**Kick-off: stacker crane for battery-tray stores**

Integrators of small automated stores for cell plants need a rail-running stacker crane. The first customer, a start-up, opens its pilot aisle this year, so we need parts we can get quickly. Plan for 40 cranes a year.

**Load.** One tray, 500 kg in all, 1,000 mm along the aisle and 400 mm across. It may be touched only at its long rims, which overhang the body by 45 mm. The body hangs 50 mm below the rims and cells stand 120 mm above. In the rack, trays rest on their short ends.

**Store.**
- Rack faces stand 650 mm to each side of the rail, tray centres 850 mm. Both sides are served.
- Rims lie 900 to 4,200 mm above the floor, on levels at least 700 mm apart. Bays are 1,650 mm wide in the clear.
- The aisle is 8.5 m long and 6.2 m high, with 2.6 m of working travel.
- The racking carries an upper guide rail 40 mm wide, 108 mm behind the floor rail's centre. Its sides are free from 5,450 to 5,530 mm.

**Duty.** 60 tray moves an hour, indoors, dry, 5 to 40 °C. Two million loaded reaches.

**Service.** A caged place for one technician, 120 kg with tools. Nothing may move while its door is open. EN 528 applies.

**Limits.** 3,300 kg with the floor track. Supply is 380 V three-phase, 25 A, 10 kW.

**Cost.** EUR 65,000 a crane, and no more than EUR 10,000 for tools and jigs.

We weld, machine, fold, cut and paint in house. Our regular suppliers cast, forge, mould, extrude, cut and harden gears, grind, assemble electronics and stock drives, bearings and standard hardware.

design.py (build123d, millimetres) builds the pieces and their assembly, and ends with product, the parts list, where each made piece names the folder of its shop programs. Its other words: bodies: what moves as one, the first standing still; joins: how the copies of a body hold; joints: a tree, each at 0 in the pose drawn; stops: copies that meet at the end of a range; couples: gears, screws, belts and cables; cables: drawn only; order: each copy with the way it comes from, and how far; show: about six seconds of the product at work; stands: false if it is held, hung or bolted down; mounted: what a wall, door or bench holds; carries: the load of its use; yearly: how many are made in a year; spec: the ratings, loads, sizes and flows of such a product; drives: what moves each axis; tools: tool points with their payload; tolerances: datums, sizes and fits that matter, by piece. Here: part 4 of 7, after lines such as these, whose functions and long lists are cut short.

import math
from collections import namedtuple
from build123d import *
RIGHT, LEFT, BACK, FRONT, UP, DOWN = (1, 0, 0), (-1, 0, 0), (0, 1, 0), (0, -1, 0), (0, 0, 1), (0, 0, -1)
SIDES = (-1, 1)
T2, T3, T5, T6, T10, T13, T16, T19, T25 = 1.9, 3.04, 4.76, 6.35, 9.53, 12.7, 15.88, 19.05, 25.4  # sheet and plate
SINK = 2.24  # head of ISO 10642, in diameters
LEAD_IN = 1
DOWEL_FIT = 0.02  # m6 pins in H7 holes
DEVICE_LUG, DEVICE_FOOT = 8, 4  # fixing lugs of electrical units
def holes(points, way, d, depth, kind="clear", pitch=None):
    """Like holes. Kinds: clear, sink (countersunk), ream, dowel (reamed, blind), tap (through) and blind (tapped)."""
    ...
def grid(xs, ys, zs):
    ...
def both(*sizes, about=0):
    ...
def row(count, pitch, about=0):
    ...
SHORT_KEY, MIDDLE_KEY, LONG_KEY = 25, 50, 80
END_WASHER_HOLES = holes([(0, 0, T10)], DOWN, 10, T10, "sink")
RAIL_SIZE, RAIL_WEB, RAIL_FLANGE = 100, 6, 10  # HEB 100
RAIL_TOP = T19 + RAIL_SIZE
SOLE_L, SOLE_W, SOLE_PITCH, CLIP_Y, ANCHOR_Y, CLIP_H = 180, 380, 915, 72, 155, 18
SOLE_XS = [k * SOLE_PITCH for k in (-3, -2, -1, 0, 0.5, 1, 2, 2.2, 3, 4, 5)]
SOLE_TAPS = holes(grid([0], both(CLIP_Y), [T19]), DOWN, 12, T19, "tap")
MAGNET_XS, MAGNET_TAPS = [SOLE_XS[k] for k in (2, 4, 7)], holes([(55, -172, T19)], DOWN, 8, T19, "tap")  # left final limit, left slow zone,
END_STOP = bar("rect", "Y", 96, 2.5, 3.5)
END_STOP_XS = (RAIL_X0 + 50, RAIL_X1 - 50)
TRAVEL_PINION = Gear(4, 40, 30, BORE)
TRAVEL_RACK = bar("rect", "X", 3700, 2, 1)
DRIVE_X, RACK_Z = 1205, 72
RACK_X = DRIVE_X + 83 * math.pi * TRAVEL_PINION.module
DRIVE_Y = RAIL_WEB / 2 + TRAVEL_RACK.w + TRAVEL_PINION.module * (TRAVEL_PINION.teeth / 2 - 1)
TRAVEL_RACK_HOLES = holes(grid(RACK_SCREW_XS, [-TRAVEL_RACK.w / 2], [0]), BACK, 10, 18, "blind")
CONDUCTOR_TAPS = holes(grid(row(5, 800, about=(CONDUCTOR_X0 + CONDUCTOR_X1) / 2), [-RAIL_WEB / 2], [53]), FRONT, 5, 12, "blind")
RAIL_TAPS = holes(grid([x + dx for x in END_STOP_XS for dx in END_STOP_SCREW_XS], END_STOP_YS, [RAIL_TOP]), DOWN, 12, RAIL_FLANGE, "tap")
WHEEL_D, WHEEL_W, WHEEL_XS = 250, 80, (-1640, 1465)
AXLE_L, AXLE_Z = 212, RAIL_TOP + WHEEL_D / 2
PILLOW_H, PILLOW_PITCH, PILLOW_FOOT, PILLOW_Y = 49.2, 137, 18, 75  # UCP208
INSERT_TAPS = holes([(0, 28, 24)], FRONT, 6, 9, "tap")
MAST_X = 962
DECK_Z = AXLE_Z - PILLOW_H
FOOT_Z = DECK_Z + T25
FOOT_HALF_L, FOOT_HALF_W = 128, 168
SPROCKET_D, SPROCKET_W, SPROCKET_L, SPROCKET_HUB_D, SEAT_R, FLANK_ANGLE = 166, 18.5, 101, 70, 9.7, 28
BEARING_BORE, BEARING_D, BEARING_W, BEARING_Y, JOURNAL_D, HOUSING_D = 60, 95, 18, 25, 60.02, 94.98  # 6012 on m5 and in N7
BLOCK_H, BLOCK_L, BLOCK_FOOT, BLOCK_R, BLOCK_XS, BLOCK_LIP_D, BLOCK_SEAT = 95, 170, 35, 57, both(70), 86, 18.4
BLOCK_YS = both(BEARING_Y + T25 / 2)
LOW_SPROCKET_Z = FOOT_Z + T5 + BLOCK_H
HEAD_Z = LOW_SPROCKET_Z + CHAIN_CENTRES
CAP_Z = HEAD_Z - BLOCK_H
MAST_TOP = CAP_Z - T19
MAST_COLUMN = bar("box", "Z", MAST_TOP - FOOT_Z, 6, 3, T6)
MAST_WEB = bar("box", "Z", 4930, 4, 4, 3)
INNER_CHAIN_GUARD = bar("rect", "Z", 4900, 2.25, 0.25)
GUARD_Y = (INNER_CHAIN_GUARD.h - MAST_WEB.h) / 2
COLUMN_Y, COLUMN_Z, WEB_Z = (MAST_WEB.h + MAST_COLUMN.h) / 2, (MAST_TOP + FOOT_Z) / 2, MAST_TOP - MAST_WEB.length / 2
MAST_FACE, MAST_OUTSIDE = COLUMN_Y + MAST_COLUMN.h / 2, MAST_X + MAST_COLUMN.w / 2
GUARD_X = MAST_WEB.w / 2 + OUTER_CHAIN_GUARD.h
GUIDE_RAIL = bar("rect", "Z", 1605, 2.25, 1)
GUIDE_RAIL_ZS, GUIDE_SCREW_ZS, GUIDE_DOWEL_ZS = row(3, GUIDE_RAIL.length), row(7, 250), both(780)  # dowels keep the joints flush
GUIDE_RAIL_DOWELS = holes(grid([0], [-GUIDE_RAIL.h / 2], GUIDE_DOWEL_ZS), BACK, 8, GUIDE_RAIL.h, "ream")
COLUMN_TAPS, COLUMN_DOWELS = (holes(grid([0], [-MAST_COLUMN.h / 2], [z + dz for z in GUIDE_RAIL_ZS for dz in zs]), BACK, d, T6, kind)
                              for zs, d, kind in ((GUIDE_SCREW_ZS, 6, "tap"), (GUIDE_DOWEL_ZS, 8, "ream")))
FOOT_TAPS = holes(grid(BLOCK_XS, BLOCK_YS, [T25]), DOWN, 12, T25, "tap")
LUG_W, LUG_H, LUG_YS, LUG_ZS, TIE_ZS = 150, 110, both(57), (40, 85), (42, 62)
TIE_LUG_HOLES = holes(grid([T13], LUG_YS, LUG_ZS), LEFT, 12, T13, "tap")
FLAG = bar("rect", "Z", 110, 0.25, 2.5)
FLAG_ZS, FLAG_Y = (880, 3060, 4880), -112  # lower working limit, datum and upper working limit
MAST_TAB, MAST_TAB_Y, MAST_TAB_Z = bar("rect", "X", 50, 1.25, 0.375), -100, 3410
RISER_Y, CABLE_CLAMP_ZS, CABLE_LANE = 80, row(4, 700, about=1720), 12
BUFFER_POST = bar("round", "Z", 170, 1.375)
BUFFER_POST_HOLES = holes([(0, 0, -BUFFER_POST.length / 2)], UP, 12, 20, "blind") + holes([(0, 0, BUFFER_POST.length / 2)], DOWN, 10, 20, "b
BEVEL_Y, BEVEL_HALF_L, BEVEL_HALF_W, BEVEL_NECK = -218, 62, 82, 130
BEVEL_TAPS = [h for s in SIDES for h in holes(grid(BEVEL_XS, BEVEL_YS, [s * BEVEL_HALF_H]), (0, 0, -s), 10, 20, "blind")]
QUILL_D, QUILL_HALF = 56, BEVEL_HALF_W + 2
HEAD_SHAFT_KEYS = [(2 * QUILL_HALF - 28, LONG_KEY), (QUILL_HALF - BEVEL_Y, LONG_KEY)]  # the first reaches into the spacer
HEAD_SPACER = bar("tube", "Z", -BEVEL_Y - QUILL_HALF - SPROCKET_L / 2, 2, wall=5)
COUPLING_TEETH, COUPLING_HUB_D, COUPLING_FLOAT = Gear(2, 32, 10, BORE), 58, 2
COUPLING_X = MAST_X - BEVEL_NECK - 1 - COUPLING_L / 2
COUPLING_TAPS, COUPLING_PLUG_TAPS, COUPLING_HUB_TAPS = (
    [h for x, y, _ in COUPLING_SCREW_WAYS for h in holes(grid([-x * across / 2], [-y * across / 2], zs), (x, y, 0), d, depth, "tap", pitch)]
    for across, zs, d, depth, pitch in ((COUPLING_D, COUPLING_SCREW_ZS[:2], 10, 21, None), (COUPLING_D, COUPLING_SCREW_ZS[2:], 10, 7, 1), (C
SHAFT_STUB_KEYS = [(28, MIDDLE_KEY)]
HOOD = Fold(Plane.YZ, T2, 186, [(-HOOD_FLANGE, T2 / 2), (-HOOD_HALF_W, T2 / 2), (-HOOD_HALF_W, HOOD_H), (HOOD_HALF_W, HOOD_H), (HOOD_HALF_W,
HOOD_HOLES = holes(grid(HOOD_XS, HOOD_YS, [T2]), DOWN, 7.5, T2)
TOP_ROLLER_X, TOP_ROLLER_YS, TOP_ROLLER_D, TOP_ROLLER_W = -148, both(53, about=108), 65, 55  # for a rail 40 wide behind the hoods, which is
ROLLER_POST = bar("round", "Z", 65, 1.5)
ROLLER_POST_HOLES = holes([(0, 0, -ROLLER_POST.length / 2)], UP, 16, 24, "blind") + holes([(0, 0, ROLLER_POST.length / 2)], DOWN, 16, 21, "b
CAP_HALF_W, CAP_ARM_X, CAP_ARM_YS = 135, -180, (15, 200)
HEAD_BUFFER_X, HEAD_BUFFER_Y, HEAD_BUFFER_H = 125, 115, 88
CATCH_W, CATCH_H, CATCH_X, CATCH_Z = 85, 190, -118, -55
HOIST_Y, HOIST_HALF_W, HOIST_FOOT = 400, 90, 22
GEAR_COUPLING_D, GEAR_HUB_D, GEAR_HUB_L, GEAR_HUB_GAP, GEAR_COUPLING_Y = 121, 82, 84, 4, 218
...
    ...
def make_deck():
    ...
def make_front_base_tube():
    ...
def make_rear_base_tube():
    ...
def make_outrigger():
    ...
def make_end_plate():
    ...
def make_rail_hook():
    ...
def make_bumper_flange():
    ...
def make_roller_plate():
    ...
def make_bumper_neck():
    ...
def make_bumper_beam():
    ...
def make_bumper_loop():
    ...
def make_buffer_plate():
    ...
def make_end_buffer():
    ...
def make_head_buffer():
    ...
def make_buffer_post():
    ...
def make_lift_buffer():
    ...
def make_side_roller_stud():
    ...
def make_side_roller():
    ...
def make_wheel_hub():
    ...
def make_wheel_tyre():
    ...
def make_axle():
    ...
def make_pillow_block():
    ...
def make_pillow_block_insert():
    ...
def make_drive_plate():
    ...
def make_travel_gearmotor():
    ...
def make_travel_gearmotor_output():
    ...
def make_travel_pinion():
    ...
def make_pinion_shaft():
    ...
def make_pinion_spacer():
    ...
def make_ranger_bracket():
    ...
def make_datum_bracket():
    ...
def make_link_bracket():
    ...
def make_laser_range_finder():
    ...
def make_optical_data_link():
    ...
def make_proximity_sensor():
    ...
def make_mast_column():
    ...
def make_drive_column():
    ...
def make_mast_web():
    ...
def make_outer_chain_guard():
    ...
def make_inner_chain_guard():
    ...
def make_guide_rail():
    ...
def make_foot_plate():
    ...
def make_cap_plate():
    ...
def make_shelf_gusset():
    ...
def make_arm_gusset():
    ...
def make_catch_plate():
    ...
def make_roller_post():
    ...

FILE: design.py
def make_cable_duct():
    with BuildPart() as duct:
        block((0, DUCT_DEPTH), both(DUCT_W / 2), both(CAB_H / 2 - 60))
        block((8, DUCT_DEPTH - 2), both(DUCT_W / 2 - 2), both(CAB_H / 2), CUT)
        drill(DUCT_TAPS)
    return duct.part


def make_filter_fan():
    with BuildPart() as fan:
        housing(VENT, VENT, 4, (0, 0, 0), UP, RIGHT, 14)
        block(both(VENT_CUT / 2 - 2), both(VENT_CUT / 2 - 2), (-45, 0))
        disc(VENT_CUT - 12, -45, 8, CUT)
        for y in row(8, 14):
            block(both(60), both(3.5, about=y), (8, 14), CUT)
        drill(VENT_TAPS)
    return fan.part


def make_touch_panel():
    with BuildPart() as panel:
        housing(226, 170, 5, (0, 0, 0), UP, RIGHT, 11)
        block(both(PANEL_CUT[0] / 2 - 1), both(PANEL_CUT[1] / 2 - 1), (-35, 0))
        block(both(88), both(62), (10, 11), CUT)
        drill(TOUCH_TAPS)
    return panel.part


def make_push_button():
    return sleeve(22, 0, -40, 0, (30, 0, 12))


def make_stop_button():
    with BuildPart() as button:
        disc(22, -45, 22)
        disc(30, 0, 10)
        disc(42, 22, 36)
        fillet(button.edges().sort_by(Axis.Z)[-1], 7)
    return button.part


def make_stop_button_shroud():
    with BuildPart() as shroud:
        housing(84, 84, 10, (0, 0, 0), UP, RIGHT, 18)
        disc(64, SHROUD_T, 18, CUT)
        Hole(BUTTON_HOLE / 2)
    return shroud.part


def make_button_nut():
    return sleeve(30, 22, 0, 8)


def make_signal_tower():
    with BuildPart() as tower:
        disc(20, -TOWER_STUD, 70)
        disc(56, 0, 14)
        disc(64, 60, 280)
        for z in row(4, 54, about=165):
            disc(70, z - 25, z + 25)
    return tower.part


def make_lifting_eye():
    with BuildPart() as eye:
        disc(10, -17, 0)
        disc(25, 0, 8)
        with Locations(frame((0, 0, 24), FRONT)):
            Torus(17.5, 5)
    return eye.part


def device(w, h, depth):
    """A unit in a case, with a lug at each end and a terminal strip along each end of its face."""
    with BuildPart() as case:
        block(both(w / 2), both(h / 2), (0, depth))
        block(both(min(w / 2, 20)), both(h / 2 + 2 * DEVICE_LUG), (0, DEVICE_FOOT))
        for s in SIDES:
            block(both(w / 2 - 4), (s * h / 2, s * (h / 2 - 12)), (depth - 14, depth), CUT)
        drill(holes(grid([0], both(h / 2 + DEVICE_LUG), [0]), UP, 5, DEVICE_FOOT))
    return case.part


def make_switchgear(name):
    return device(*SWITCHGEAR[name][:3])


def make_braking_resistor():
    w, h, depth = RESISTOR
    with BuildPart() as case:
        housing(w, h, 4, (0, 0, RESISTOR_FOOT), UP, RIGHT, depth - RESISTOR_FOOT)
        for tap in RESISTOR_TAPS:
            rod(16, tap.at, UP, RESISTOR_FOOT)
        with Locations(*grid([0], row(19, 30), [depth])):
            Box(w - 30, 10, 8, mode=CUT)  # louvres
        drill(RESISTOR_TAPS)
    return case.part


def make_junction_box():
    return device(*JUNCTION)


def make_tray_box():
    return device(*TRAY_BOX)


def make_brake_board():
    with BuildPart() as board:
        with BuildSketch():
            Rectangle(BOARD_L, BOARD_W)
            with Locations(*grid(BOARD_XS, BOARD_YS, [0])):
                Circle(BOARD_HOLE / 2, mode=CUT)
        extrude(amount=BOARD_T)
    return board.part


def make_board_spacer():
    with BuildPart() as spacer:
        with BuildSketch():
            RegularPolygon(2.75, 6, major_radius=False)
        extrude(amount=SPACER_L)
        disc(3, -6, 0)
        disc(3, SPACER_L - 7, SPACER_L, CUT)
    return spacer.part


# ---- Standard parts

CAP_HEAD = {3: (5.5, 2.5), 4: (7, 3), 5: (8.5, 4), 6: (10, 5), 8: (13, 6), 10: (16, 8), 12: (18, 10), 14: (21, 12), 16: (24, 14)}  # ISO 4762: head, key


def socket(across, top, depth):
    with BuildSketch(Plane.XY.offset(top)) as hexagon:
        RegularPolygon(across / 2, 6, major_radius=False)
    extrude(hexagon.sketch, -depth, mode=CUT)


def make_cap_screw(d, length):
    head, key = CAP_HEAD[d]
    with BuildPart() as screw:
        disc(d, -length, 0)
        disc(head, 0, d)
        socket(key, d, 0.55 * d)
    return screw.part


def make_countersunk_screw(d, length):
    with BuildPart() as screw:
        spin([(0, -length), (d / 2, -length), (d / 2, (1 - SINK) * d / 2), (SINK * d / 2, 0), (0, 0)])
        socket(0.6 * d, 0, 0.4 * d)
    return screw.part


def make_set_screw(d, length):
    with BuildPart() as screw:
        disc(d, -length, 0)
        chamfer(screw.edges().sort_by(Axis.Z)[0], d / 6)
        socket(d / 2, 0, 0.4 * d)
    return screw.part


def make_nut(d, across, height):
    with BuildPart() as nut:
        with BuildSketch():
            RegularPolygon(across / 2, 6, major_radius=False)
            Circle(d / 2, mode=CUT)
        extrude(amount=height)
    return nut.part


def make_key(length):
    with BuildPart() as key:
        key_form(0, length)
    return key.part


def make_grommet(hole, bore):
    return sleeve(hole + 0.1, bore, -7, 0, (hole + 5, 0, 2))


def make_cross_pin():
    return sleeve(CROSS_PIN_D, 0, *both(16))


def make_dowel(d, length):
    with BuildPart() as pin:
        disc(d + DOWEL_FIT, -length, 0)
        chamfer(pin.edges().filter_by(GeomType.CIRCLE), LEAD_IN / 2)
    return pin.part


def make_threaded_rod(d, length):
    return sleeve(d, 0, -length, 0)


# ---- Places

HERE = Location()
FLIP_X, FLIP_Y, FLIP_Z = Rot(180, 0, 0), Rot(0, 180, 0), Rot(0, 0, 180)


def on(places, *inside):
    return [place * spot for place in places for spot in inside]


def spots(xs, ys, zs, turn=HERE):
    return [Pos(*at) * turn for at in grid(xs, ys, zs)]


def into(places, taps, grip=0):
    """The places of screws or studs that go into these holes through so much material."""
    return on(places, *[frame(Vector(h.at) - Vector(h.way) * grip, -Vector(h.way)) for h in taps])


def keys(places, keyseats):
    return on(places, *[Pos(0, 0, z) for z, _ in keyseats])


DECK = [Pos(0, 0, DECK_Z)]
ENDS = [Pos(BASE_X0, 0, 0) * FLIP_Z, Pos(BASE_X1, 0, 0)]  # x outward
MASTS = [Pos(-MAST_X, 0, 0), Pos(MAST_X, 0, 0) * FLIP_Z]  # x inward
HALVES = [FLIP_Z, HERE]  # x outward from the middle of the crane
HAND = Pos(0, -2 * FRONT_STAGE, 0)
CAGE = [Pos(CAGE_X, CAGE_Y, 0)]
FIXED_ARMS = on(HALVES, Pos(ARM_X, 0, ARM_Z))
MIDDLE_ARMS = on([Pos(0, -FRONT_STAGE, 0)], *FIXED_ARMS)
OUTER_ARMS = on(on([HAND], *FIXED_ARMS), FLIP_Z)
TOP_TRAINS = on(FIXED_ARMS, frame((ARM_GAP, 0, TRAIN_Z), LEFT, BACK))
LOW_TRAINS = on(MIDDLE_ARMS, frame((0, 0, -ARM_HALF_H), DOWN, BACK))
JAWS = on([HAND], Pos(0, FIXED_JAW_Y, JAW_TOP) * FLIP_Z, Pos(0, JAW_Y, JAW_TOP))
HALF_TOOTH = Rot(0, 0, 180 / FORK_GEAR.teeth)
END_GEARS = spots(both(2 * GEAR_STEP), [0], [BUSH_FLANGE], HALF_TOOTH)


def facing(x, y, z):
    """A place at each mast, with x inward and the front kept."""
    return [Pos(-x, y, z), Pos(x, y, z) * FLIP_Y]


AT = {}
AT["Floor rail"] = AT["Conductor rail"] = [HERE]
AT["Sole plate"] = spots(SOLE_XS, [0], [0])
AT["Floor anchor"] = spots(SOLE_XS, both(ANCHOR_Y), [T19])
AT["Rail clip"] = on(on(AT["Sole plate"], *HALVES), Pos(0, CLIP_Y, T19))
AT["Clip screw"] = into(AT["Sole plate"], SOLE_TAPS, CLIP_H)
AT["Switch magnet"] = into(spots(MAGNET_XS, [0], [0]), MAGNET_TAPS)
AT["End stop"] = spots(END_STOP_XS, [0], [RAIL_TOP + END_STOP.w / 2])
AT["End stop screw"] = into([HERE], RAIL_TAPS, END_STOP.w)
AT["Travel rack"] = [Pos(RACK_X, (RAIL_WEB + TRAVEL_RACK.w) / 2, RACK_Z)]
AT["Travel rack screw"] = into(AT["Travel rack"], TRAVEL_RACK_HOLES, RAIL_WEB)
AT["Conductor screw"] = into([HERE], CONDUCTOR_TAPS, RAIL_WEB)

AT["Deck"] = DECK
AT["Front base tube"] = [Pos(BASE_MID, -BASE_TUBE_Y, BASE_TUBE_Z)]
AT["Rear base tube"] = [Pos(BASE_MID, BASE_TUBE_Y, BASE_TUBE_Z)]
AT["Outrigger"] = spots(both(75, about=-MAST_X), [BASE_FACE + OUTRIGGER.length / 2], [DECK_Z - T16 - OUTRIGGER.w / 2])
AT["End plate"] = ENDS
AT["Rail hook"] = on(on(ENDS, Pos(T16 + T10 / 2, 0, 0)), *HALVES)
AT["Hook screw"] = into(ENDS, HOOK_TAPS, T10)
AT["Bumper flange"] = on(ENDS, Pos(T16, 0, 0))
AT["Bumper screw"] = into(ENDS, NOSE_TAPS, T13)
AT["Roller plate"] = on(ENDS, Pos(NOSE_X, 0, ROLLER_PLATE_Z))
AT["Bumper neck"] = on(ENDS, Pos(NOSE_X + BUMPER_NECK.length / 2, 0, NECK_Z))
AT["Bumper beam"] = on(ENDS, Pos(BUMPER_BEAM_X, 0, BUMPER_Z))
AT["Bumper loop"] = on(AT["Bumper beam"], Pos((BUMPER_BEAM.h + LOOP_T) / 2, 0, 0))
AT["Side roller stud"] = AT["Side roller"] = into(AT["Roller plate"], ROLLER_PLATE_HOLES)
AT["Buffer plate"] = on(ENDS, Pos(NOSE_X + ROLLER_PLATE_L, 0, 0))
AT["End buffer"] = into(AT["Buffer plate"], BUFFER_PLATE_HOLES)
AT["Link bracket"] = on(AT["Bumper beam"][1:], Pos(-12, 20, BUMPER_BEAM.w / 2))
AT["Optical data link"] = on(AT["Link bracket"], frame((0, 0, LINK_Z), RIGHT, BACK))
AT["Wheel hub"] = AT["Wheel tyre"] = AT["Axle"] = AT["Wheel key"] = [frame((x, 0, AXLE_Z), FRONT, UP) for x in WHEEL_XS]
AT["Pillow block"] = AT["Pillow block insert"] = [frame((x, s * PILLOW_Y, AXLE_Z), (0, s, 0), (-s, 0, 0)) for x in WHEEL_XS for s in SIDES]
AT["Insert set screw"] = into(AT["Pillow block"], INSERT_TAPS)
AT["Pillow block screw"] = into(DECK, DECK_PILLOW_TAPS, PILLOW_FOOT)
AT["Drive plate"] = [Pos(DRIVE_X, DRIVE_Y, DECK_Z)]
AT["Drive plate screw"] = into(DECK, DECK_DRIVE_TAPS, T13)
AT["Travel gearmotor"] = AT["Travel gearmotor output"] = [Pos(DRIVE_X, DRIVE_Y, TRAVEL_GEAR_Z)]
AT["Travel gearmotor screw"] = into(AT["Travel gearmotor"], TRAVEL_GEAR_TAPS, T13)
AT["Travel pinion"] = AT["Pinion shaft"] = [Pos(DRIVE_X, DRIVE_Y, PINION_Z)]
AT["Pinion spacer"] = on(AT["Travel pinion"], Pos(0, 0, TRAVEL_PINION.width + PINION_SPACER.length / 2))
AT["Pinion key"] = keys(AT["Pinion shaft"], PINION_SHAFT_KEYS[:1])
AT["Current collector"] = [Pos(COLLECTOR_X, COLLECTOR_Y, DECK_Z - T16)]
AT["Collector screw"] = into(AT["Current collector"], COLLECTOR_TAPS, T16)
AT["Ranger bracket"] = [Pos(RANGER_X, -BASE_FACE, BASE_TUBE_Z)]
AT["Datum bracket"] = [Pos(DATUM_X, -BASE_FACE, BASE_TUBE_Z)]
AT["Bracket screw"] = into(AT["Front base tube"], BRACKET_TAPS, T5)
AT["Laser range finder"] = on(AT["Ranger bracket"], Pos(0, RANGER_Y, RANGER_Z))
AT["Optic screw"] = into(AT["Laser range finder"], OPTIC_TAPS, T5) + into(AT["Optical data link"], OPTIC_TAPS, T3)
AT["Buffer post stud"] = into(DECK, DECK_BUFFER_TAPS, 15)
AT["Buffer post"] = into(DECK, DECK_BUFFER_TAPS, BUFFER_POST.length / 2)
AT["Lift buffer"] = into(AT["Buffer post"], BUFFER_POST_HOLES[1:])

COLUMNS = on(on(spots(both(MAST_X), [0], [COLUMN_Z]), *HALVES), Pos(0, -COLUMN_Y, 0))  # rear, then front, of each mast
AT["Drive column"], AT["Mast column"] = COLUMNS[:1], COLUMNS[1:]
AT["Guide rail"] = on(COLUMNS, *spots([0], [-(MAST_COLUMN.h + GUIDE_RAIL.h) / 2], GUIDE_RAIL_ZS))
AT["Guide rail screw"] = into(COLUMNS, COLUMN_TAPS, GUIDE_RAIL.h)
AT["Guide rail dowel"] = into(AT["Guide rail"], GUIDE_RAIL_DOWELS)
AT["Mast web"] = on(MASTS, Pos(0, 0, WEB_Z))
AT["Outer chain guard"] = on(MASTS, Pos(-GUARD_X, 0, WEB_Z) * Rot(0, 0, -90))
AT["Inner chain guard"] = facing(MAST_X - (MAST_WEB.w + INNER_CHAIN_GUARD.w) / 2, GUARD_Y, WEB_Z)
AT["Foot plate"] = on(MASTS, Pos(0, 0, DECK_Z))
AT["Foot screw"] = into(DECK, DECK_FOOT_TAPS, T25)
AT["Cap plate"] = facing(MAST_X, 0, CAP_Z - T19 / 2)
AT["Head buffer"] = spots(both(MAST_X - HEAD_BUFFER_X), [HEAD_BUFFER_Y], [MAST_TOP], FLIP_X)
AT["Shelf gusset"] = spots(both(MAST_X), [-MAST_FACE], [MAST_TOP])
AT["Arm gusset"] = [frame((s * MAST_OUTSIDE, sum(TOP_ROLLER_YS) / 2, MAST_TOP), UP, (0, s, 0)) for s in SIDES]
AT["Catch plate"] = on(MASTS[:1], Pos(CATCH_X, CAP_ARM_YS[1] + T10, CAP_Z + CATCH_Z))
AT["Roller post"] = spots(both(MAST_X - TOP_ROLLER_X), TOP_ROLLER_YS, [CAP_Z + ROLLER_POST.length / 2])
AT["Post screw"] = into(AT["Roller post"], ROLLER_POST_HOLES[:1], T19)
AT["Top roller stud"] = AT["Top roller"] = into(AT["Roller post"], ROLLER_POST_HOLES[1:])
TIE_LEVELS = (DECK_Z, CAP_Z)
AT["Tie lug"] = on(MASTS, *spots([FOOT_HALF_L], [0], TIE_LEVELS))
AT["Tie plate"] = on(AT["Tie lug"], Pos(T13, 0, 0))
AT["Tie screw"] = into(AT["Tie lug"], TIE_LUG_HOLES, T13)
AT["Tie beam"] = spots([0], [0], [z + dz for z, dz in zip(TIE_LEVELS, TIE_ZS)])
AT["Switch flag"] = spots([MAST_X + (MAST_COLUMN.w + FLAG.w) / 2], [FLAG_Y], FLAG_ZS)
AT["Mast tab"] = [Pos(MAST_X + (MAST_COLUMN.w + MAST_TAB.length) / 2, MAST_TAB_Y, MAST_TAB_Z)]
AT["Cable clamp"] = spots([MAST_X + MAST_COLUMN.w / 2], [RISER_Y], CABLE_CLAMP_ZS)
AT["Limit cam"] = spots([MAST_X - MAST_COLUMN.w / 2], [-COLUMN_Y], [CAR_Z + z for z in LIFT_RANGE])
AT["Speed tape"] = [Pos(TAPE_X, MAST_FACE, CAR_Z + SPEED_SENSOR_Z + sum(LIFT_RANGE) / 2)]
AT["Mast trough"] = [Pos(MAST_OUTSIDE, TROUGH_Y, TROUGH_Z)]
AT["Mast feed fixed end"] = [frame((FEED_X, TROUGH_Y, FEED_TOP_Z), BACK, LEFT)]
AT["Trough screw"] = into(AT["Mast feed fixed end"], FEED_END_TAPS, T2)
AT["Hood"] = spots(both(MAST_X), [0], [CAP_Z])
AT["Hood end"] = on(on(AT["Hood"], *HALVES), Pos(HOOD.width / 2, 0, 0))
AT["Hood screw"] = into(AT["Hood"], HOOD_HOLES)

AT["Chain shim"] = on(MASTS, Pos(0, 0, FOOT_Z))
AT["Sprocket"] = [frame((s * MAST_X, 0, z), BACK, (s * way, 0, 0)) * Rot(0, 0, s * turn) for s in SIDES for z, way, turn in ((LOW_SPROCKET_Z, -1, FOOT_SPROCKET_TURN), (HEAD_Z, 1, 0))]
AT["Bearing block"] = on(on(spots(both(MAST_X), [0], (LOW_SPROCKET_Z, HEAD_Z)), *HALVES), frame((0, BEARING_Y, 0), BACK, LEFT))
AT["Sprocket bearing inner"] = AT["Sprocket bearing outer"] = AT["Bearing block"]
AT["Foot block screw"] = into(AT["Foot plate"], FOOT_TAPS, T5 + BLOCK_FOOT)
AT["Head block screw"] = spots([x + dx for x in both(MAST_X) for dx in BLOCK_XS], BLOCK_YS, [CAP_Z + BLOCK_FOOT])
AT["Lift chain"] = on(MASTS, Pos(0, 0, LOW_SPROCKET_Z))
AT["Hoist shim"] = [Pos(-MAST_X, HOIST_Y, DECK_Z)]
AT["Hoist gearmotor"] = [Pos(-MAST_X, HOIST_Y, LOW_SPROCKET_Z)]
AT["Hoist gearmotor output"] = on(AT["Hoist gearmotor"], frame((0, 0, 0), FRONT, RIGHT) * Rot(0, 0, FOOT_SPROCKET_TURN))
AT["Hoist screw"] = into(DECK, DECK_HOIST_TAPS, T5 + HOIST_FOOT)
AT["Gear coupling"] = on(AT["Hoist gearmotor output"], Pos(0, 0, HOIST_Y - GEAR_COUPLING_Y))
AT["Hoist shaft"] = on(AT["Gear coupling"], Pos(0, 0, (GEAR_HUB_GAP + HOIST_SHAFT_L) / 2))
AT["Hoist key"] = keys(on(AT["Hoist shaft"], *HALVES), HOIST_SHAFT_KEYS)
AT["Hoist set screw"] = [place for h in GEAR_COUPLING_TAPS for place in into(AT["Gear coupling"], [h], 17 - h.depth)]
AT["Bevel shim"] = spots(both(MAST_X), [BEVEL_Y], [CAP_Z])
AT["Bevel gearbox"] = facing(MAST_X, BEVEL_Y, HEAD_Z)
AT["Bevel gearbox output"] = on(AT["Sprocket"][1::2], Pos(0, 0, BEVEL_Y))
AT["Bevel gearbox input"] = on(AT["Bevel gearbox"], frame((0, 0, 0), RIGHT, BACK))
AT["Bevel gearbox screw"] = into(spots(both(MAST_X), [BEVEL_Y], [HEAD_Z]), BEVEL_TAPS[:4], T19 + T2)
AT["Head shaft"] = on(AT["Bevel gearbox output"], Pos(0, 0, -QUILL_HALF))
AT["Head spacer"] = on(AT["Bevel gearbox output"], Pos(0, 0, QUILL_HALF + HEAD_SPACER.length / 2))
AT["Shaft key"] = keys(AT["Pinion shaft"], PINION_SHAFT_KEYS[1:]) + keys(AT["Head shaft"], HEAD_SHAFT_KEYS)
AT["End washer"] = on(AT["Travel gearmotor"], Pos(0, 0, TRAVEL_QUILL_L)) + on(AT["Sprocket"][1::2], Pos(0, 0, SPROCKET_L / 2))
AT["End screw"] = into(AT["End washer"], END_WASHER_HOLES)
AT["Coupling"] = AT["Coupling hub"] = AT["Coupling seal"] = on(facing(COUPLING_X, BEVEL_Y, HEAD_Z), frame((0, 0, 0), RIGHT, BACK))
AT["Shaft stub"] = on(AT["Coupling"], Pos(0, 0, COUPLING_FLOAT))
AT["Stub key"] = keys(AT["Shaft stub"], SHAFT_STUB_KEYS)
AT["Shaft set screw"] = into(AT["Coupling"], COUPLING_TAPS)
AT["Stub set screw"] = into(AT["Coupling hub"], COUPLING_HUB_TAPS, -1)
AT["Coupling plug"] = into(AT["Coupling"], COUPLING_PLUG_TAPS)
AT["Cross shaft"] = [Pos(0, BEVEL_Y, HEAD_Z)]

AT["Carriage beam"] = spots([0], both(BEAM_Y), [CAR_BEAM_Z])
AT["Carriage side beam"] = spots(both((HANGER_X + CAR_X) / 2), [0], [CAR_BEAM_Z])
AT["Carriage post"] = spots(both(CAR_X + CARRIAGE_POST.w / 2), both(CAR_HALF_W - CARRIAGE_POST.h / 2), [CAR_Z + SIDE_TOP - CARRIAGE_POST.length / 2])
AT["Carriage low rail"] = spots([0], both(CAR_HALF_W - CARRIAGE_LOW_RAIL.w / 2), [LOW_RAIL_Z])
AT["Carriage low bar"] = spots(both(LOW_BAR_X), [0], [LOW_RAIL_Z])
AT["Post foot"] = spots(both(CAR_X + CARRIAGE_POST.w + 3 - POST_FOOT / 2), both(CAR_HALF_W - CARRIAGE_POST.h / 2), [CAR_Z + SIDE_TOP - CARRIAGE_POST.length])
AT["Cable tray"] = [Pos(0, CAR_HALF_W, CABLE_TRAY_Z)]
AT["Side frame"] = spots((-SIDE_FACE, CAR_X), [0], [CAR_Z])
AT["Arm hanger"] = on(FIXED_ARMS, Pos(ARM_BACK, 0, 0))
CORNERS = on([Pos(0, 0, CAR_Z)], FLIP_Z, FLIP_Y, FLIP_X, HERE)  # front, then rear, of each side
AT["Roller block"] = on(CORNERS, *spots([ROLLER_BLOCK_X], [ROLLER_BLOCK_Y], ROLLER_BLOCK_ZS))
AT["Block shim"] = on(AT["Roller block"], Pos(SIDE_FACE - ROLLER_BLOCK_X, 0, 0))

AT["Roller block screw"] = into(AT["Roller block"], ROLLER_BLOCK_TAPS, T19 + T2)
AT["Lift roller"] = into(AT["Roller block"], LIFT_ROLLER_TAPS)
AT["Cheek"] = on(CORNERS, Pos(MAST_X, CHEEK_Y, 0))
AT["Cheek rib"] = on(CORNERS, *spots([(CHEEK_X0 + CHEEK_X1) / 2], [CHEEK_Y + T6 + CHEEK_RIB.w / 2], CHEEK_RIB_ZS))
AT["Cheek screw"] = into(AT["Roller block"], CHEEK_TAPS, T6)
AT["Safety gear"] = on(CORNERS[1::2], Pos(SIDE_FACE, 0, 0))
AT["Safety gear screw"] = into(AT["Safety gear"], SAFETY_TAPS, T19)
CAR_SIDES, LOCKED_NUTS = on([Pos(0, 0, CAR_Z)], *HALVES), spots([0], [0], (0, ROD_NUT_H))
CHAIN_ENDS = on(spots(both(CHAIN_X), [0], [CAR_Z], FLIP_Z), Pos(0, 0, CHAIN_END_ZS[0]), Pos(0, 0, CHAIN_END_ZS[1]) * FLIP_Y)  # the end links' plates lie at the back, away from the guards
AT["Chain link"] = on(CHAIN_ENDS, Pos(0, -CHAIN_PIN_L / 2, 0))
AT["Chain anchor"] = on(CHAIN_ENDS, *spots([0], both(CHAIN_ANCHOR_Y), [-ANCHOR_PIN_Z]))
AT["Chain lug"] = on(CAR_SIDES, *[Pos(CHAIN_LUG_X, y, z) for z in CHAIN_LUG_ZS for y in both(CHAIN_ANCHOR_Y)])
AT["Lug screw"] = into(AT["Chain lug"], CHAIN_LUG_TAPS, T19)
AT["Levelling rod"], AT["Tension rod"] = (on(CHAIN_ENDS[k::2], *spots([0], both(CHAIN_ANCHOR_Y), [ROD_DEPTH - ANCHOR_PIN_Z - CHAIN_ANCHOR.length / 2])) for k in (0, 1))
AT["Rod lock nut"] = on(AT["Chain anchor"], Pos(0, 0, -CHAIN_ANCHOR.length / 2) * FLIP_X)
AT["Levelling nut"] = on(on(CAR_SIDES, *spots([CHAIN_X], both(CHAIN_ANCHOR_Y), [CHAIN_LUG_ZS[0] - CHAIN_LUG.h / 2], FLIP_X)), *LOCKED_NUTS)
SPRING_SEATS = on(CAR_SIDES, Pos(CHAIN_X, 0, CHAIN_LUG_ZS[1] + CHAIN_LUG.h / 2))
AT["Chain spring"] = on(SPRING_SEATS, *spots([0], both(CHAIN_ANCHOR_Y), [0]))
AT["Spring bridge"] = on(SPRING_SEATS, Pos(0, 0, SPRING_FITTED))
AT["Tension nut"] = on(on(AT["Chain spring"], Pos(0, 0, SPRING_FITTED + T16)), *LOCKED_NUTS)
AT["Switch lug"] = on(CAR_SIDES, Pos(SWITCH_LUG_X, 0, SWITCH_LUG_Z)) + on(CAR_SIDES[:1], Pos(SWITCH_LUG_X, 0, LOW_SWITCH_LUG_Z) * FLIP_X)
AT["Switch lug screw"] = into(AT["Switch lug"], SWITCH_LUG_TAPS, T19)
AT["Slack chain switch"] = into(AT["Switch lug"], SLACK_SWITCH_TAPS)
AT["Final limit switch"] = into(AT["Side frame"][1:], FINAL_SWITCH_TAPS)
AT["Speed sensor"] = [Pos(TAPE_X, CHEEK_Y, CAR_Z + SPEED_SENSOR_Z)]
AT["Speed sensor screw"] = into(AT["Speed sensor"], SPEED_SENSOR_TAPS, T6)
AT["Feed arm"] = [Pos(FEED_ARM_X, CHEEK_Y + T6 + FEED_ARM.w / 2, CAR_Z + FEED_ARM_Z)]
AT["Mast feed moving end"] = on(AT["Feed arm"], frame((FEED_X - FEED_ARM_X, FEED_ARM.w / 2, 0), BACK, LEFT))
AT["Feed arm screw"] = into(AT["Mast feed moving end"], FEED_END_TAPS, FEED_ARM.wall)
AT["Switch plate"] = [Pos(LIFT_SWITCH_X, LIFT_SWITCH_Y, CAR_Z + SWITCH_PLATE_Z)]
AT["Limit switch"] = [frame((x, -BASE_FACE, BASE_TUBE_Z), FRONT, RIGHT) for x in SWITCH_XS]
AT["Lift switch"] = on(AT["Switch plate"], Pos(0, 0, T6) * FLIP_Z)
AT["Switch screw"] = into(AT["Front base tube"], SWITCH_TAPS, SWITCH_T) + into(AT["Switch plate"], SWITCH_PLATE_HOLES, SWITCH_T)
AT["Junction box"] = on(AT["Cheek"][3:], frame((JUNCTION_X, T6, JUNCTION_Z), BACK, LEFT))
AT["Junction box screw"] = into(AT["Cheek"][3:], JUNCTION_TAPS, DEVICE_FOOT)
AT["Bridge plate"] = spots(both(BRIDGE_X), [0], [CAR_TOP])
AT["Bridge screw"] = into(AT["Carriage beam"], CARRIAGE_BEAM_HOLES, T6)
AT["Band bracket"] = on(HALVES, *spots([BRIDGE_X], both(BAND_BRACKET_Y), [CAR_TOP]))
AT["Band bracket screw"] = into(AT["Bridge plate"], BRIDGE_BAND_TAPS, T3)
AT["Band guide"] = on(HALVES, Pos(BAND_WALL_X, 0, BAND_ROOF))
AT["Band guide nut"] = on(into(AT["Band guide"], BAND_GUIDE_NUTS, -T2), FLIP_X)
AT["Band guide screw"] = into(AT["Band guide"], BAND_GUIDE_NUTS, T3)
AT["Arm feed fixed end"] = [frame((s * BAND_WALL_X, BAND_END_Y, BAND_Z), (-s, 0, 0), UP) for s in SIDES]
AT["Fixed end screw"] = into(AT["Arm feed fixed end"], FEED_END_TAPS, T2)

AT["Channel back"] = on(FIXED_ARMS + OUTER_ARMS, Pos(CHANNEL_X, 0, 0))
AT["Channel rail"] = on(FIXED_ARMS + OUTER_ARMS, *[frame((ARM_GAP + CHANNEL_RAIL_T, 0, s * GROOVE_W / 2), LEFT, (0, -s, 0)) for s in SIDES])
AT["Channel rail screw"] = into(AT["Channel rail"], CHANNEL_RAIL_TAPS, CHANNEL_BACK.h)
AT["Channel rail dowel"] = into(AT["Channel rail"], CHANNEL_RAIL_DOWELS, CHANNEL_BACK.h - 1)
AT["Hanger screw"] = into(AT["Channel back"][:2], CHANNEL_TAPS, T13)
AT["Tray shim"] = on(OUTER_ARMS, Pos(ARM_BACK, 0, CHANNEL_ZS[1]))
AT["Tray screw"] = into(AT["Channel back"][2:], CHANNEL_TAPS[1::2], T6 + T2)
AT["Doubling rack"] = on(FIXED_ARMS + OUTER_ARMS, Pos(DOUBLING_X, 0, -ARM_HALF_H - DOUBLING_RACK.w / 2))
AT["Doubling rack screw"] = into(AT["Channel back"], CHANNEL_RACK_TAPS, DOUBLING_RACK.w)
AT["Middle bar"] = MIDDLE_ARMS
AT["Arm roller"] = into(MIDDLE_ARMS, ARM_ROLLER_TAPS)
AT["Flank roller"] = into(MIDDLE_ARMS, FLANK_PIN_HOLES, FLANK_Z - ARM_HALF_H)
AT["Flank pin"] = into(MIDDLE_ARMS, FLANK_PIN_HOLES, -0.5)
AT["Drive rack"] = on(MIDDLE_ARMS, frame((0, 0, ARM_HALF_H + DRIVE_RACK.w / 2), LEFT, FRONT))
AT["Drive rack screw"] = into(AT["Drive rack"], DRIVE_RACK_HOLES, MIDDLE_BAR.w)
AT["Reach dog"] = on(MIDDLE_ARMS, Pos(DOG_X, DOG_Y, -ARM_HALF_H - REACH_DOG.length / 2))
AT["Dog screw"] = into(MIDDLE_ARMS, DOG_TAPS, REACH_DOG.length)
AT["Gear bar"] = on(FIXED_ARMS, Pos(GEAR_BAR_X, 0, GEAR_BAR_Z))
AT["Gear bar screw"] = into(AT["Channel back"][:2], GEAR_BAR_TAPS, GEAR_BAR.w)
AT["Reach stop"] = [arm * Pos(0, y, -ARM_HALF_H - DOUBLING_RACK.w - T13) for arm, y in zip(FIXED_ARMS, REACH_STOP_AT)]
AT["Reach stop screw"] = into(AT["Reach stop"], REACH_STOP_HOLES)
AT["Keeper"] = on(FIXED_ARMS, *spots([0], both(KEEPER_Y), [0]))
AT["Keeper screw"] = into(AT["Gear bar"], KEEPER_TAPS, T25)
AT["Keeper roller"] = into(AT["Keeper"], KEEPER_ROLLER_TAPS)
AT["Gear cover"] = on(FIXED_ARMS, Pos(0, 0, KEEPER_TOP))
AT["Cover screw"] = into(AT["Keeper"], COVER_TAPS, T2)
AT["Fork gear"] = on(TOP_TRAINS, *END_GEARS) + on(LOW_TRAINS, END_GEARS[0], Pos(0, 0, BUSH_FLANGE), END_GEARS[1])
AT["Fork idler"] = on(on(TOP_TRAINS + LOW_TRAINS, *HALVES), Pos(GEAR_STEP, 0, BUSH_FLANGE))
AT["Gear bush"] = AT["Gear stud"] = on(AT["Fork gear"] + AT["Fork idler"], Pos(0, 0, -BUSH_FLANGE))
AT["Fork pinion"] = on(TOP_TRAINS, Pos(0, 0, BUSH_FLANGE) * Rot(0, 0, -90))
AT["Shaft bush"] = on(TOP_TRAINS, FLIP_X)
AT["Reach shaft"] = [Pos(0, 0, REACH_Z)]
AT["Cross pin"] = spots(REACH_PIN_XS, [0], [REACH_Z])
AT["Reach gearmotor"] = AT["Reach gearmotor output"] = AT["Reach bracket"] = [Pos(REACH_GEAR_X, 0, REACH_Z)]
AT["Reach gearmotor screw"] = into(AT["Reach gearmotor"], REACH_GEAR_TAPS, T6)
AT["Reach bracket screw"] = into(AT["Bridge plate"][1:], BRIDGE_MOTOR_TAPS, T6)

HAND_HALVES = on([HAND], *HALVES)
AT["Arm tray"] = on(HAND_HALVES, Pos(TRAY_X0, 0, TRAY_Z))
AT["Arm feed moving end"] = on([HAND], *[frame((s * (TRAY_X0 + T6), BAND_END_Y, BAND_Z), (s, 0, 0), UP) for s in SIDES])
AT["Moving end screw"] = into(AT["Arm feed moving end"], FEED_END_TAPS, T6)
AT["Cross bar"] = on([HAND], *spots([0], CROSS_BAR_YS, [CROSS_BAR_Z]))
AT["Rear frame plate"], AT["Front frame plate"] = ([half * Pos(0, -FRAME_INSIDE, TRAY_Z)] for half in HAND_HALVES)
AT["End frame plate"] = on(HAND_HALVES, Pos(FRAME_L / 2 - T10, 0, TRAY_Z))
AT["Frame flange"] = on([HAND], *facing(-FLANGE_X, 0, TRAY_Z - FRAME_FLANGE.w / 2)[::-1])
AT["Jaw pad"] = on([HAND], *spots(both(GRIP_RAIL_X), [FIXED_JAW_Y], [JAW_TOP + JAW_PAD.length / 2]))
AT["Frame stay"] = on([HAND], Pos(FRAME_STAY_X, FRAME_STAY.h / 2 - FRAME_INSIDE, TRAY_Z - 15 - FRAME_STAY.length / 2))
AT["Frame screw"] = on([HAND], *spots(both(HANG_X), HANG_YS, [TRAY_Z + T6]))
AT["Tray box"] = on([HAND], *spots(both(TRAY_BOX_X), [TRAY_BOX_Y], [TRAY_Z + T6]))
AT["Tray box screw"] = on(AT["Tray box"], *spots([0], both(TRAY_BOX[1] / 2 + DEVICE_LUG), [DEVICE_FOOT]))
AT["Fender"] = into(AT["End frame plate"], FENDER_TAPS)
AT["Datum sensor"] = into(AT["Datum bracket"], DATUM_HOLES)
AT["Centre sensor"] = into(AT["Band bracket"][-1:], CENTRE_HOLES)
AT["Sensor nut"] = on(AT["Datum sensor"], Pos(0, 0, -T5) * FLIP_X) + on(AT["Centre sensor"], Pos(0, 0, -T3) * FLIP_X)
AT["Load sensor"] = into(AT["End frame plate"], LOAD_SENSOR_TAPS)
AT["Grip rail"] = on([HAND], *spots(both(GRIP_RAIL_X), [GRIP_RAIL_Y], [JAW_TOP + GRIP_GUIDE_H]))
AT["Grip rail screw"] = on(AT["Grip rail"], *spots([0], GRIP_RAIL_YS, [-GRIP_RAIL_SEAT], FLIP_X))
AT["Grip rail block"] = on(JAWS[1:], *spots(both(GRIP_RAIL_X), (-GUIDE_BLOCK_PITCH, 0), [0]))
AT["Jaw foot"] = on(JAWS[1:], *spots(both(GRIP_RAIL_X), [JAW_FOOT_Y], [-JAW_FOOT.w / 2]))
AT["Jaw foot screw"] = into(AT["Jaw foot"], JAW_FOOT_TAPS, JAW_BEAM.w)
AT["Lead nut"] = on(JAWS[1:], *spots(both(LEAD_X), [0], [0]))
AT["Jaw screw"] = into(AT["Jaw pad"], JAW_PAD_HOLES, JAW_BEAM.h)
AT["Guide block screw"] = into(AT["Grip rail block"], GUIDE_BLOCK_TAPS, JAW_BEAM.h)
AT["Lead nut screw"] = into(AT["Lead nut"], NUT_TAPS, JAW_BEAM.h)
AT["Jaw beam"] = on(JAWS, Pos(0, 0, -JAW_BEAM.h / 2))
AT["Finger comb"] = on(JAWS, *spots(COMB_XS, [JAW_BEAM.w / 2], [0]))
AT["Hook pad"] = on(AT["Finger comb"], Pos(0, 1 - FINGER_HOOK, T6 / 2 - FINGER_L))
AT["Comb screw"] = into(AT["Jaw beam"], COMB_TAPS, T6)
AT["Lead screw"] = on([HAND], *spots(both(LEAD_X), [0], [LEAD_Z]))
AT["Thrust block"] = on([HAND], *spots(both(LEAD_X), [FIXED_JAW_Y], [JAW_TOP]))
AT["Thrust block screw"] = into(AT["Thrust block"], NUT_TAPS, JAW_BEAM.h)
AT["Mitre gearbox"] = on([HAND], Pos(-LEAD_X, MITRE_Y, LEAD_Z) * FLIP_Y, Pos(LEAD_X, MITRE_Y, LEAD_Z))
AT["Mitre gearbox input"] = on(AT["Mitre gearbox"], frame((0, 0, 0), LEFT, FRONT))
AT["Mitre gearbox output"] = on(AT["Lead screw"], frame((0, MITRE_Y, 0), FRONT, UP))
AT["Mitre gearbox screw"] = into(AT["Mitre gearbox"], MITRE_TAPS, T10)

AT["Grip shaft"] = on([HAND], Pos(GRIP_SHAFT_X, MITRE_Y, LEAD_Z))
AT["Short grip shaft"] = on([HAND], Pos(SHORT_GRIP_SHAFT_X, MITRE_Y, LEAD_Z))
AT["Shaft block"] = on([HAND], *spots(SHAFT_BLOCK_XS, [FRAME_INSIDE - SHAFT_BLOCK.length / 2], [LEAD_Z]))
AT["Grip bush"] = into(AT["Shaft block"], SHAFT_BLOCK_HOLES[-1:])
AT["Shaft block screw"] = into(AT["Shaft block"], SHAFT_BLOCK_TAPS, T10)
AT["Grip coupling"] = on([HAND], frame((GRIP_COUPLING_X, MITRE_Y, LEAD_Z), RIGHT, FRONT))
AT["Grip bracket"] = AT["Grip gearmotor"] = on([HAND], Pos(GRIP_MOTOR_X, GRIP_MOTOR_Y, GRIP_MOTOR_Z))
AT["Grip gearmotor output"] = on(AT["Grip gearmotor"], frame((0, 0, 0), LEFT, UP))
AT["Grip gearmotor screw"] = into(AT["Grip gearmotor"], GRIP_MOTOR_TAPS, T6)
AT["Belt pulley"] = on([HAND], frame((PULLEY_X, GRIP_MOTOR_Y, GRIP_MOTOR_Z), LEFT, UP), frame((PULLEY_X, MITRE_Y, LEAD_Z), LEFT, FRONT))
AT["Grip belt"] = on([HAND], Pos(PULLEY_X - PULLEY_W / 2, 0, LEAD_Z))
AT["Hub set screw"] = on(into(AT["Belt pulley"], PULLEY_TAPS) + into(AT["Mitre gearbox input"], HUB_TAPS, (GRIP_SHAFT.w - JOURNAL) / 2)
                         + into(AT["Mitre gearbox output"], HUB_TAPS) + into(AT["Grip coupling"], GRIP_COUPLING_TAPS), Pos(0, 0, -FLAT_DEPTH))

CAGE_SIDES, CAGE_ENDS = on(CAGE, *HALVES), on(CAGE, Rot(0, 0, -90), Rot(0, 0, 90))
AT["Floor rail x"] = on(CAGE_SIDES, Pos(0, -POST_Y, CAGE_Z0 + FLOOR_RAIL_X.h / 2))
AT["Floor rail y"] = on(CAGE_ENDS, Pos(0, -POST_X, CAGE_Z0 + FLOOR_RAIL_X.h / 2))
AT["Roof rail x"] = on(CAGE_SIDES, Pos(0, -POST_Y, CAGE_Z1 - ROOF_RAIL_X.h / 2))
AT["Roof rail y"] = on(CAGE_ENDS, Pos(0, -POST_X, CAGE_Z1 - ROOF_RAIL_X.h / 2))
AT["Cage post"] = on(CAGE, *spots(both(POST_X), both(POST_Y), [POST_Z]), Pos(-POST_X, LADDER_Y, POST_Z))
AT["Cage rail"] = on(CAGE_SIDES, *spots([0], [-POST_Y], row(2, BAY, about=POST_Z)))
AT["Panel frame"] = AT["Panel mesh"] = on(CAGE_SIDES, *spots([0], [-PANEL_Y], row(3, BAY, about=POST_Z)))
ROOF = on(CAGE, Pos(ROOF_BAR_X, 0, CAGE_Z1 - ROOF_RAIL_X.h / 2))
AT["Roof bar"] = ROOF
AT["Short roof bar"] = on(ROOF, Pos(-(ROOF_BAR.h + SHORT_ROOF_BAR.length) / 2, 0, 0))
AT["Long roof bar"] = on(ROOF, Pos((ROOF_BAR.h + LONG_ROOF_BAR.length) / 2, 0, 0))
AT["Rung"] = on(CAGE, *spots([-POST_X], [(LADDER_Y - POST_Y) / 2], RUNG_ZS))
AT["Lintel"] = on(CAGE, Pos(-POST_X, DOOR_Y, DOOR_Z + DOOR_STILE.length / 2 + 24))
AT["Cage floor"] = on(CAGE, Pos(0, 0, CAGE_FLOOR_Z))
AT["Gap guard"] = on(CAGE, Pos(POST_X, CAGE_POST.w / 2 - POST_Y, POST_Z))
AT["Cage sill"] = on(CAGE, Pos(-CAGE_L / 2, CAGE_SILL_Y, CAGE_Z0 + 10) * FLIP_Z)
AT["Cage tab"] = on(CAGE, Pos(-(CAGE_L + CAGE_TAB.length) / 2, POST_Y + 12, CAGE_TAB_Z))
AT["Cage bearer"] = spots(BEARER_XS, [0], [DECK_Z])
AT["Cage screw"] = into(DECK, DECK_CAGE_TAPS, T6)
DOOR = on(CAGE, Pos((DOOR_STILE.w - CAGE_L) / 2, DOOR_Y, DOOR_Z))
AT["Door stile"] = on(DOOR, *spots([0], both((DOOR_W - DOOR_STILE.h) / 2), [0]))
AT["Door rail"] = on(DOOR, *spots([0], [0], row(5, (DOOR_STILE.length - DOOR_RAIL.w) / 4)))
AT["Door mesh"] = on(DOOR, Pos(DOOR_STILE.w / 2, 6, 0) * Rot(0, 0, -90))
AT["Hinge pin leaf"] = AT["Hinge door leaf"] = on(DOOR, *spots([-(DOOR_STILE.w + HINGE_D) / 2 - 1], [DOOR_W / 2 + 3], both(760)))
AT["Lock plate"] = on(CAGE, Pos(-INSIDE_L / 2, LADDER_Y + 28, LOCK_Z))
AT["Door lock"] = on(AT["Lock plate"], frame((0, LOCK_Y, 0), LEFT, UP))
AT["Lock screw"] = into(AT["Door lock"], LOCK_TAPS, T5)
AT["Slam latch"] = AT["Slam latch bolt"] = on(AT["Door stile"][:1], Pos(DOOR_STILE.w / 2, 0, SLAM_Z))

AT["Pedestal foot"] = [Pos(PEDESTAL_X0, 0, DECK_Z)]
AT["Pedestal guard"] = [Pos(PEDESTAL_X0, 0, 0)]
AT["Pedestal"] = [Pos(PEDESTAL_X0, 0, (PEDESTAL_Z0 + PEDESTAL_Z1) / 2)]
AT["Duct grommet"] = into(DECK, DECK_DUCTS) + into(AT["Rear base tube"], REAR_BASE_TUBE_HOLES[-2:-1])
AT["Lead grommet"] = (into(AT["Front base tube"], FRONT_BASE_TUBE_HOLES[-2:]) + into(AT["Rear base tube"], REAR_BASE_TUBE_HOLES[-1:])
                      + into(AT["Pedestal"], PEDESTAL_HOLES[-1:]) + into(AT["Cage floor"], CAGE_FLOOR_HOLES))
AT["Pedestal screw"] = into(DECK, DECK_PEDESTAL_TAPS, T6)
AT["Pedestal rib"] = [Pos(PEDESTAL_X1 - PEDESTAL_RIB.w / 2 - 4, PEDESTAL.path[0][1] - (T5 + PEDESTAL_RIB.h) / 2, PEDESTAL_Z1 - PEDESTAL_RIB.length / 2)]
AT["Back frame"] = [Pos(BACK_X, 0, CAB_Z)]
AT["Stand off"] = on(AT["Back frame"], *spots([STAND_OFF.length / 2], both(COLUMN_Y), STAND_OFF_ZS))
AT["Back frame screw"] = into(AT["Stand off"], STAND_OFF_HOLES, T3)
AT["Cabinet strap"] = on(AT["Back frame"], *[Pos(Vector(h.at) - Vector(h.way) * T5 / 2) for h in STRAP_HOLES])
AT["Clinch nut"] = on(into(AT["Back frame"], STRAP_HOLES, -T3), FLIP_X)
AT["Strap screw"] = into(AT["Back frame"], STRAP_HOLES, T5)
CABINET = AT["Cabinet shell"] = AT["Cabinet door"] = [Pos(CAB_X0, 0, CAB_Z)]
AT["Cabinet roof"] = [Pos(CAB_X0, 0, CAB_Z1)]
AT["Cabinet floor"] = [Pos(CAB_X0, 0, CAB_Z0 - T3)]
AT["Cable entry"] = on(AT["Cabinet floor"], Pos(*CABLE_SLOT[:2], T3))
AT["Entry screw"] = into(AT["Cable entry"], ENTRY_TAPS, T3)
AT["Cabinet door leaf"] = on(CABINET, *spots([-T3 - HINGE_D / 2 - 1], [CAB_HALF_W + HINGE_D / 2 + 1], CAB_HINGE_ZS))
AT["Cabinet pin leaf"] = on(AT["Cabinet door leaf"], Rot(0, 0, -90))
AT["Latch housing"] = AT["Latch insert"] = AT["Latch cam"] = on(CABINET, *[frame((-T3, *at), LEFT, FRONT) for at in LATCHES_AT])
AT["Cam screw"] = into(AT["Latch insert"], LATCH_TAPS)
AT["Cable duct"] = on(CABINET, Pos(CAB_DEPTH, DUCT_Y, 0))
AT["Duct screw"] = into(AT["Cable duct"], DUCT_TAPS, T2)
AT["Filter fan"] = on(CABINET, *[frame((VENT_X, -CAB_HALF_W, z), FRONT, RIGHT) for z in VENT_ZS])
AT["Fan screw"] = into(AT["Filter fan"], VENT_TAPS, T2)
AT["Braking resistor"] = on(CABINET, frame((RESISTOR_AT[0], CAB_HALF_W, RESISTOR_AT[1]), BACK, LEFT))
AT["Resistor screw"] = into(AT["Braking resistor"], RESISTOR_TAPS, T2)
AT["Resistor grommet"] = into(CABINET, RESISTOR_LEAD_HOLES)
AT["Touch panel"] = on(CABINET, frame((-T3, *PANEL_AT), LEFT, FRONT))
AT["Touch panel screw"] = into(AT["Touch panel"], TOUCH_TAPS, T3)
AT["Push button"] = on(CABINET, *[frame((-T3, *at), LEFT) for at in BUTTONS_AT])
AT["Stop button shroud"] = on(CABINET, frame((-T3, *STOP_AT), LEFT, FRONT))
AT["Stop button"] = on(AT["Stop button shroud"], Pos(0, 0, SHROUD_T))
AT["Button nut"] = on(CABINET, *[frame((0, *at), RIGHT) for at in (*BUTTONS_AT, STOP_AT, *LATCHES_AT)])
AT["Signal tower"] = into(AT["Cabinet roof"], TOWER_HOLES)
AT["Lifting eye"] = into(AT["Cabinet roof"], EYE_HOLES)
AT["Tower nut"], AT["Eye nut"] = (on(AT[name], Pos(0, 0, -T5) * FLIP_X) for name in ("Signal tower", "Lifting eye"))
MOUNT = AT["Mounting plate"] = [Pos(MOUNT_X, 0, CAB_Z)]
AT["Plate boss"] = on(MOUNT, *spots([T5 + PLATE_BOSS.length / 2], BOSS_YS, BOSS_ZS))
AT["Mounting plate screw"] = into(AT["Plate boss"], PLATE_BOSS_HOLES, T5)
AT.update({name: on(MOUNT, *[frame((0, *at), LEFT, FRONT) for at in unit[3]]) for name, unit in SWITCHGEAR.items()})
AT["Switchgear screw"] = into(MOUNT, DEVICE_TAPS, DEVICE_FOOT)
AT["Board spacer"] = into(MOUNT, SPACER_TAPS)
AT["Brake board"] = on(MOUNT, frame((-SPACER_L, *BOARD_AT), LEFT, FRONT))
AT["Board screw"] = into(MOUNT, SPACER_TAPS, SPACER_L + BOARD_T)
EARTHED = {"Cabinet door": ((0, 215, -600), RIGHT), "Cabinet floor": ((70, 215, T3), UP), "Deck": ((-1215, 10, 0), UP),
           "Carriage post": ((0, CARRIAGE_POST.h / 2, 70), BACK), "Arm tray": ((62, 285, T6), UP), "Mounting plate": ((0, 170, -760), LEFT)}
AT["Earth stud"] = [AT[name][-1] * frame(*spot) for name, spot in EARTHED.items()]


def copies(name, piece):
    return [place * piece for place in AT[name]]


if __name__ == "__main__":
    assembly = Compound(children=[
        *copies("Floor rail", make_floor_rail()),  # Floor rail
        *copies("Sole plate", make_sole_plate()),  # Sole plate
        *copies("Floor anchor", make_floor_anchor()),  # Floor anchor
        *copies("Rail clip", make_rail_clip()),  # Rail clip
        *copies("Clip screw", make_cap_screw(12, 35)),  # Clip screw
        *copies("Switch magnet", make_switch_magnet()),  # Switch magnet
        *copies("End stop", make_end_stop()),  # End stop
        *copies("End stop screw", make_countersunk_screw(12, 80)),  # End stop screw
        *copies("Travel rack", make_travel_rack()),  # Travel rack
        *copies("Travel rack screw", make_cap_screw(10, 20)),  # Travel rack screw
        *copies("Conductor rail", make_conductor_rail()),  # Conductor rail
        *copies("Conductor screw", make_cap_screw(5, 16)),  # Conductor screw
        *copies("Deck", make_deck()),  # Deck
        *copies("Front base tube", make_front_base_tube()),  # Front base tube
        *copies("Rear base tube", make_rear_base_tube()),  # Rear base tube
        *copies("Outrigger", make_outrigger()),  # Outrigger
        *copies("End plate", make_end_plate()),  # End plate
        *copies("Rail hook", make_rail_hook()),  # Rail hook
        *copies("Hook screw", make_cap_screw(10, 25)),  # Hook screw
        *copies("Bumper flange", make_bumper_flange()),  # Bumper flange
        *copies("Bumper screw", make_cap_screw(12, 25)),  # Bumper screw
        *copies("Roller plate", make_roller_plate()),  # Roller plate
        *copies("Bumper neck", make_bumper_neck()),  # Bumper neck
        *copies("Buffer plate", make_buffer_plate()),  # Buffer plate
        *copies("Bumper beam", make_bumper_beam()),  # Bumper beam
        *copies("Bumper loop", make_bumper_loop()),  # Bumper loop
        *copies("Side roller stud", make_side_roller_stud()),  # Side roller stud
        *copies("Side roller", make_side_roller()),  # Side roller
        *copies("End buffer", make_end_buffer()),  # End buffer
        *copies("Link bracket", make_link_bracket()),  # Link bracket
        *copies("Optical data link", make_optical_data_link()),  # Optical data link
        *copies("Wheel hub", make_wheel_hub()),  # Wheel hub
        *copies("Wheel tyre", make_wheel_tyre()),  # Wheel tyre
        *copies("Axle", make_axle()),  # Axle
        *copies("Wheel key", make_key(MIDDLE_KEY)),  # Wheel key
        *copies("Pillow block", make_pillow_block()),  # Pillow block
        *copies("Pillow block insert", make_pillow_block_insert()),  # Pillow block insert
        *copies("Insert set screw", make_set_screw(6, 8)),  # Insert set screw
        *copies("Pillow block screw", make_cap_screw(14, 35)),  # Pillow block screw
        *copies("Drive plate", make_drive_plate()),  # Drive plate
        *copies("Drive plate screw", make_cap_screw(12, 25)),  # Drive plate screw
        *copies("Travel gearmotor", make_travel_gearmotor()),  # Travel gearmotor
        *copies("Travel gearmotor output", make_travel_gearmotor_output()),  # Travel gearmotor output
        *copies("Travel gearmotor screw", make_countersunk_screw(10, 25)),  # Travel gearmotor screw
        *copies("Travel pinion", make_travel_pinion()),  # Travel pinion
        *copies("Pinion shaft", make_pinion_shaft()),  # Pinion shaft
        *copies("Pinion spacer", make_pinion_spacer()),  # Pinion spacer
        *copies("Pinion key", make_key(SHORT_KEY)),  # Pinion key
        *copies("Current collector", make_current_collector()),  # Current collector
        *copies("Collector screw", make_cap_screw(6, 25)),  # Collector screw
        *copies("Ranger bracket", make_ranger_bracket()),  # Ranger bracket
        *copies("Datum bracket", make_datum_bracket()),  # Datum bracket
        *copies("Bracket screw", make_cap_screw(6, 12)),  # Bracket screw
        *copies("Datum sensor", make_proximity_sensor()),  # Datum sensor
        *copies("Sensor nut", make_nut(12, 18, 6)),  # Sensor nut
        *copies("Laser range finder", make_laser_range_finder()),  # Laser range finder
        *copies("Optic screw", make_cap_screw(6, 12)),  # Optic screw
        *copies("Buffer post stud", make_threaded_rod(12, 30)),  # Buffer post stud
        *copies("Buffer post", make_buffer_post()),  # Buffer post
        *copies("Lift buffer", make_lift_buffer()),  # Lift buffer
        *copies("Drive column", make_drive_column()),  # Drive column
        *copies("Mast column", make_mast_column()),  # Mast column
        *copies("Guide rail", make_guide_rail()),  # Guide rail
        *copies("Guide rail screw", make_countersunk_screw(6, 35)),  # Guide rail screw
        *copies("Guide rail dowel", make_dowel(8, 32)),  # Guide rail dowel
        *copies("Mast web", make_mast_web()),  # Mast web
        *copies("Outer chain guard", make_outer_chain_guard()),  # Outer chain guard
        *copies("Inner chain guard", make_inner_chain_guard()),  # Inner chain guard
        *copies("Foot plate", make_foot_plate()),  # Foot plate
        *copies("Foot screw", make_cap_screw(14, 40)),  # Foot screw
        *copies("Cap plate", make_cap_plate()),  # Cap plate
        *copies("Head buffer", make_head_buffer()),  # Head buffer
        *copies("Shelf gusset", make_shelf_gusset()),  # Shelf gusset
        *copies("Arm gusset", make_arm_gusset()),  # Arm gusset
        *copies("Catch plate", make_catch_plate()),  # Catch plate
        *copies("Roller post", make_roller_post()),  # Roller post
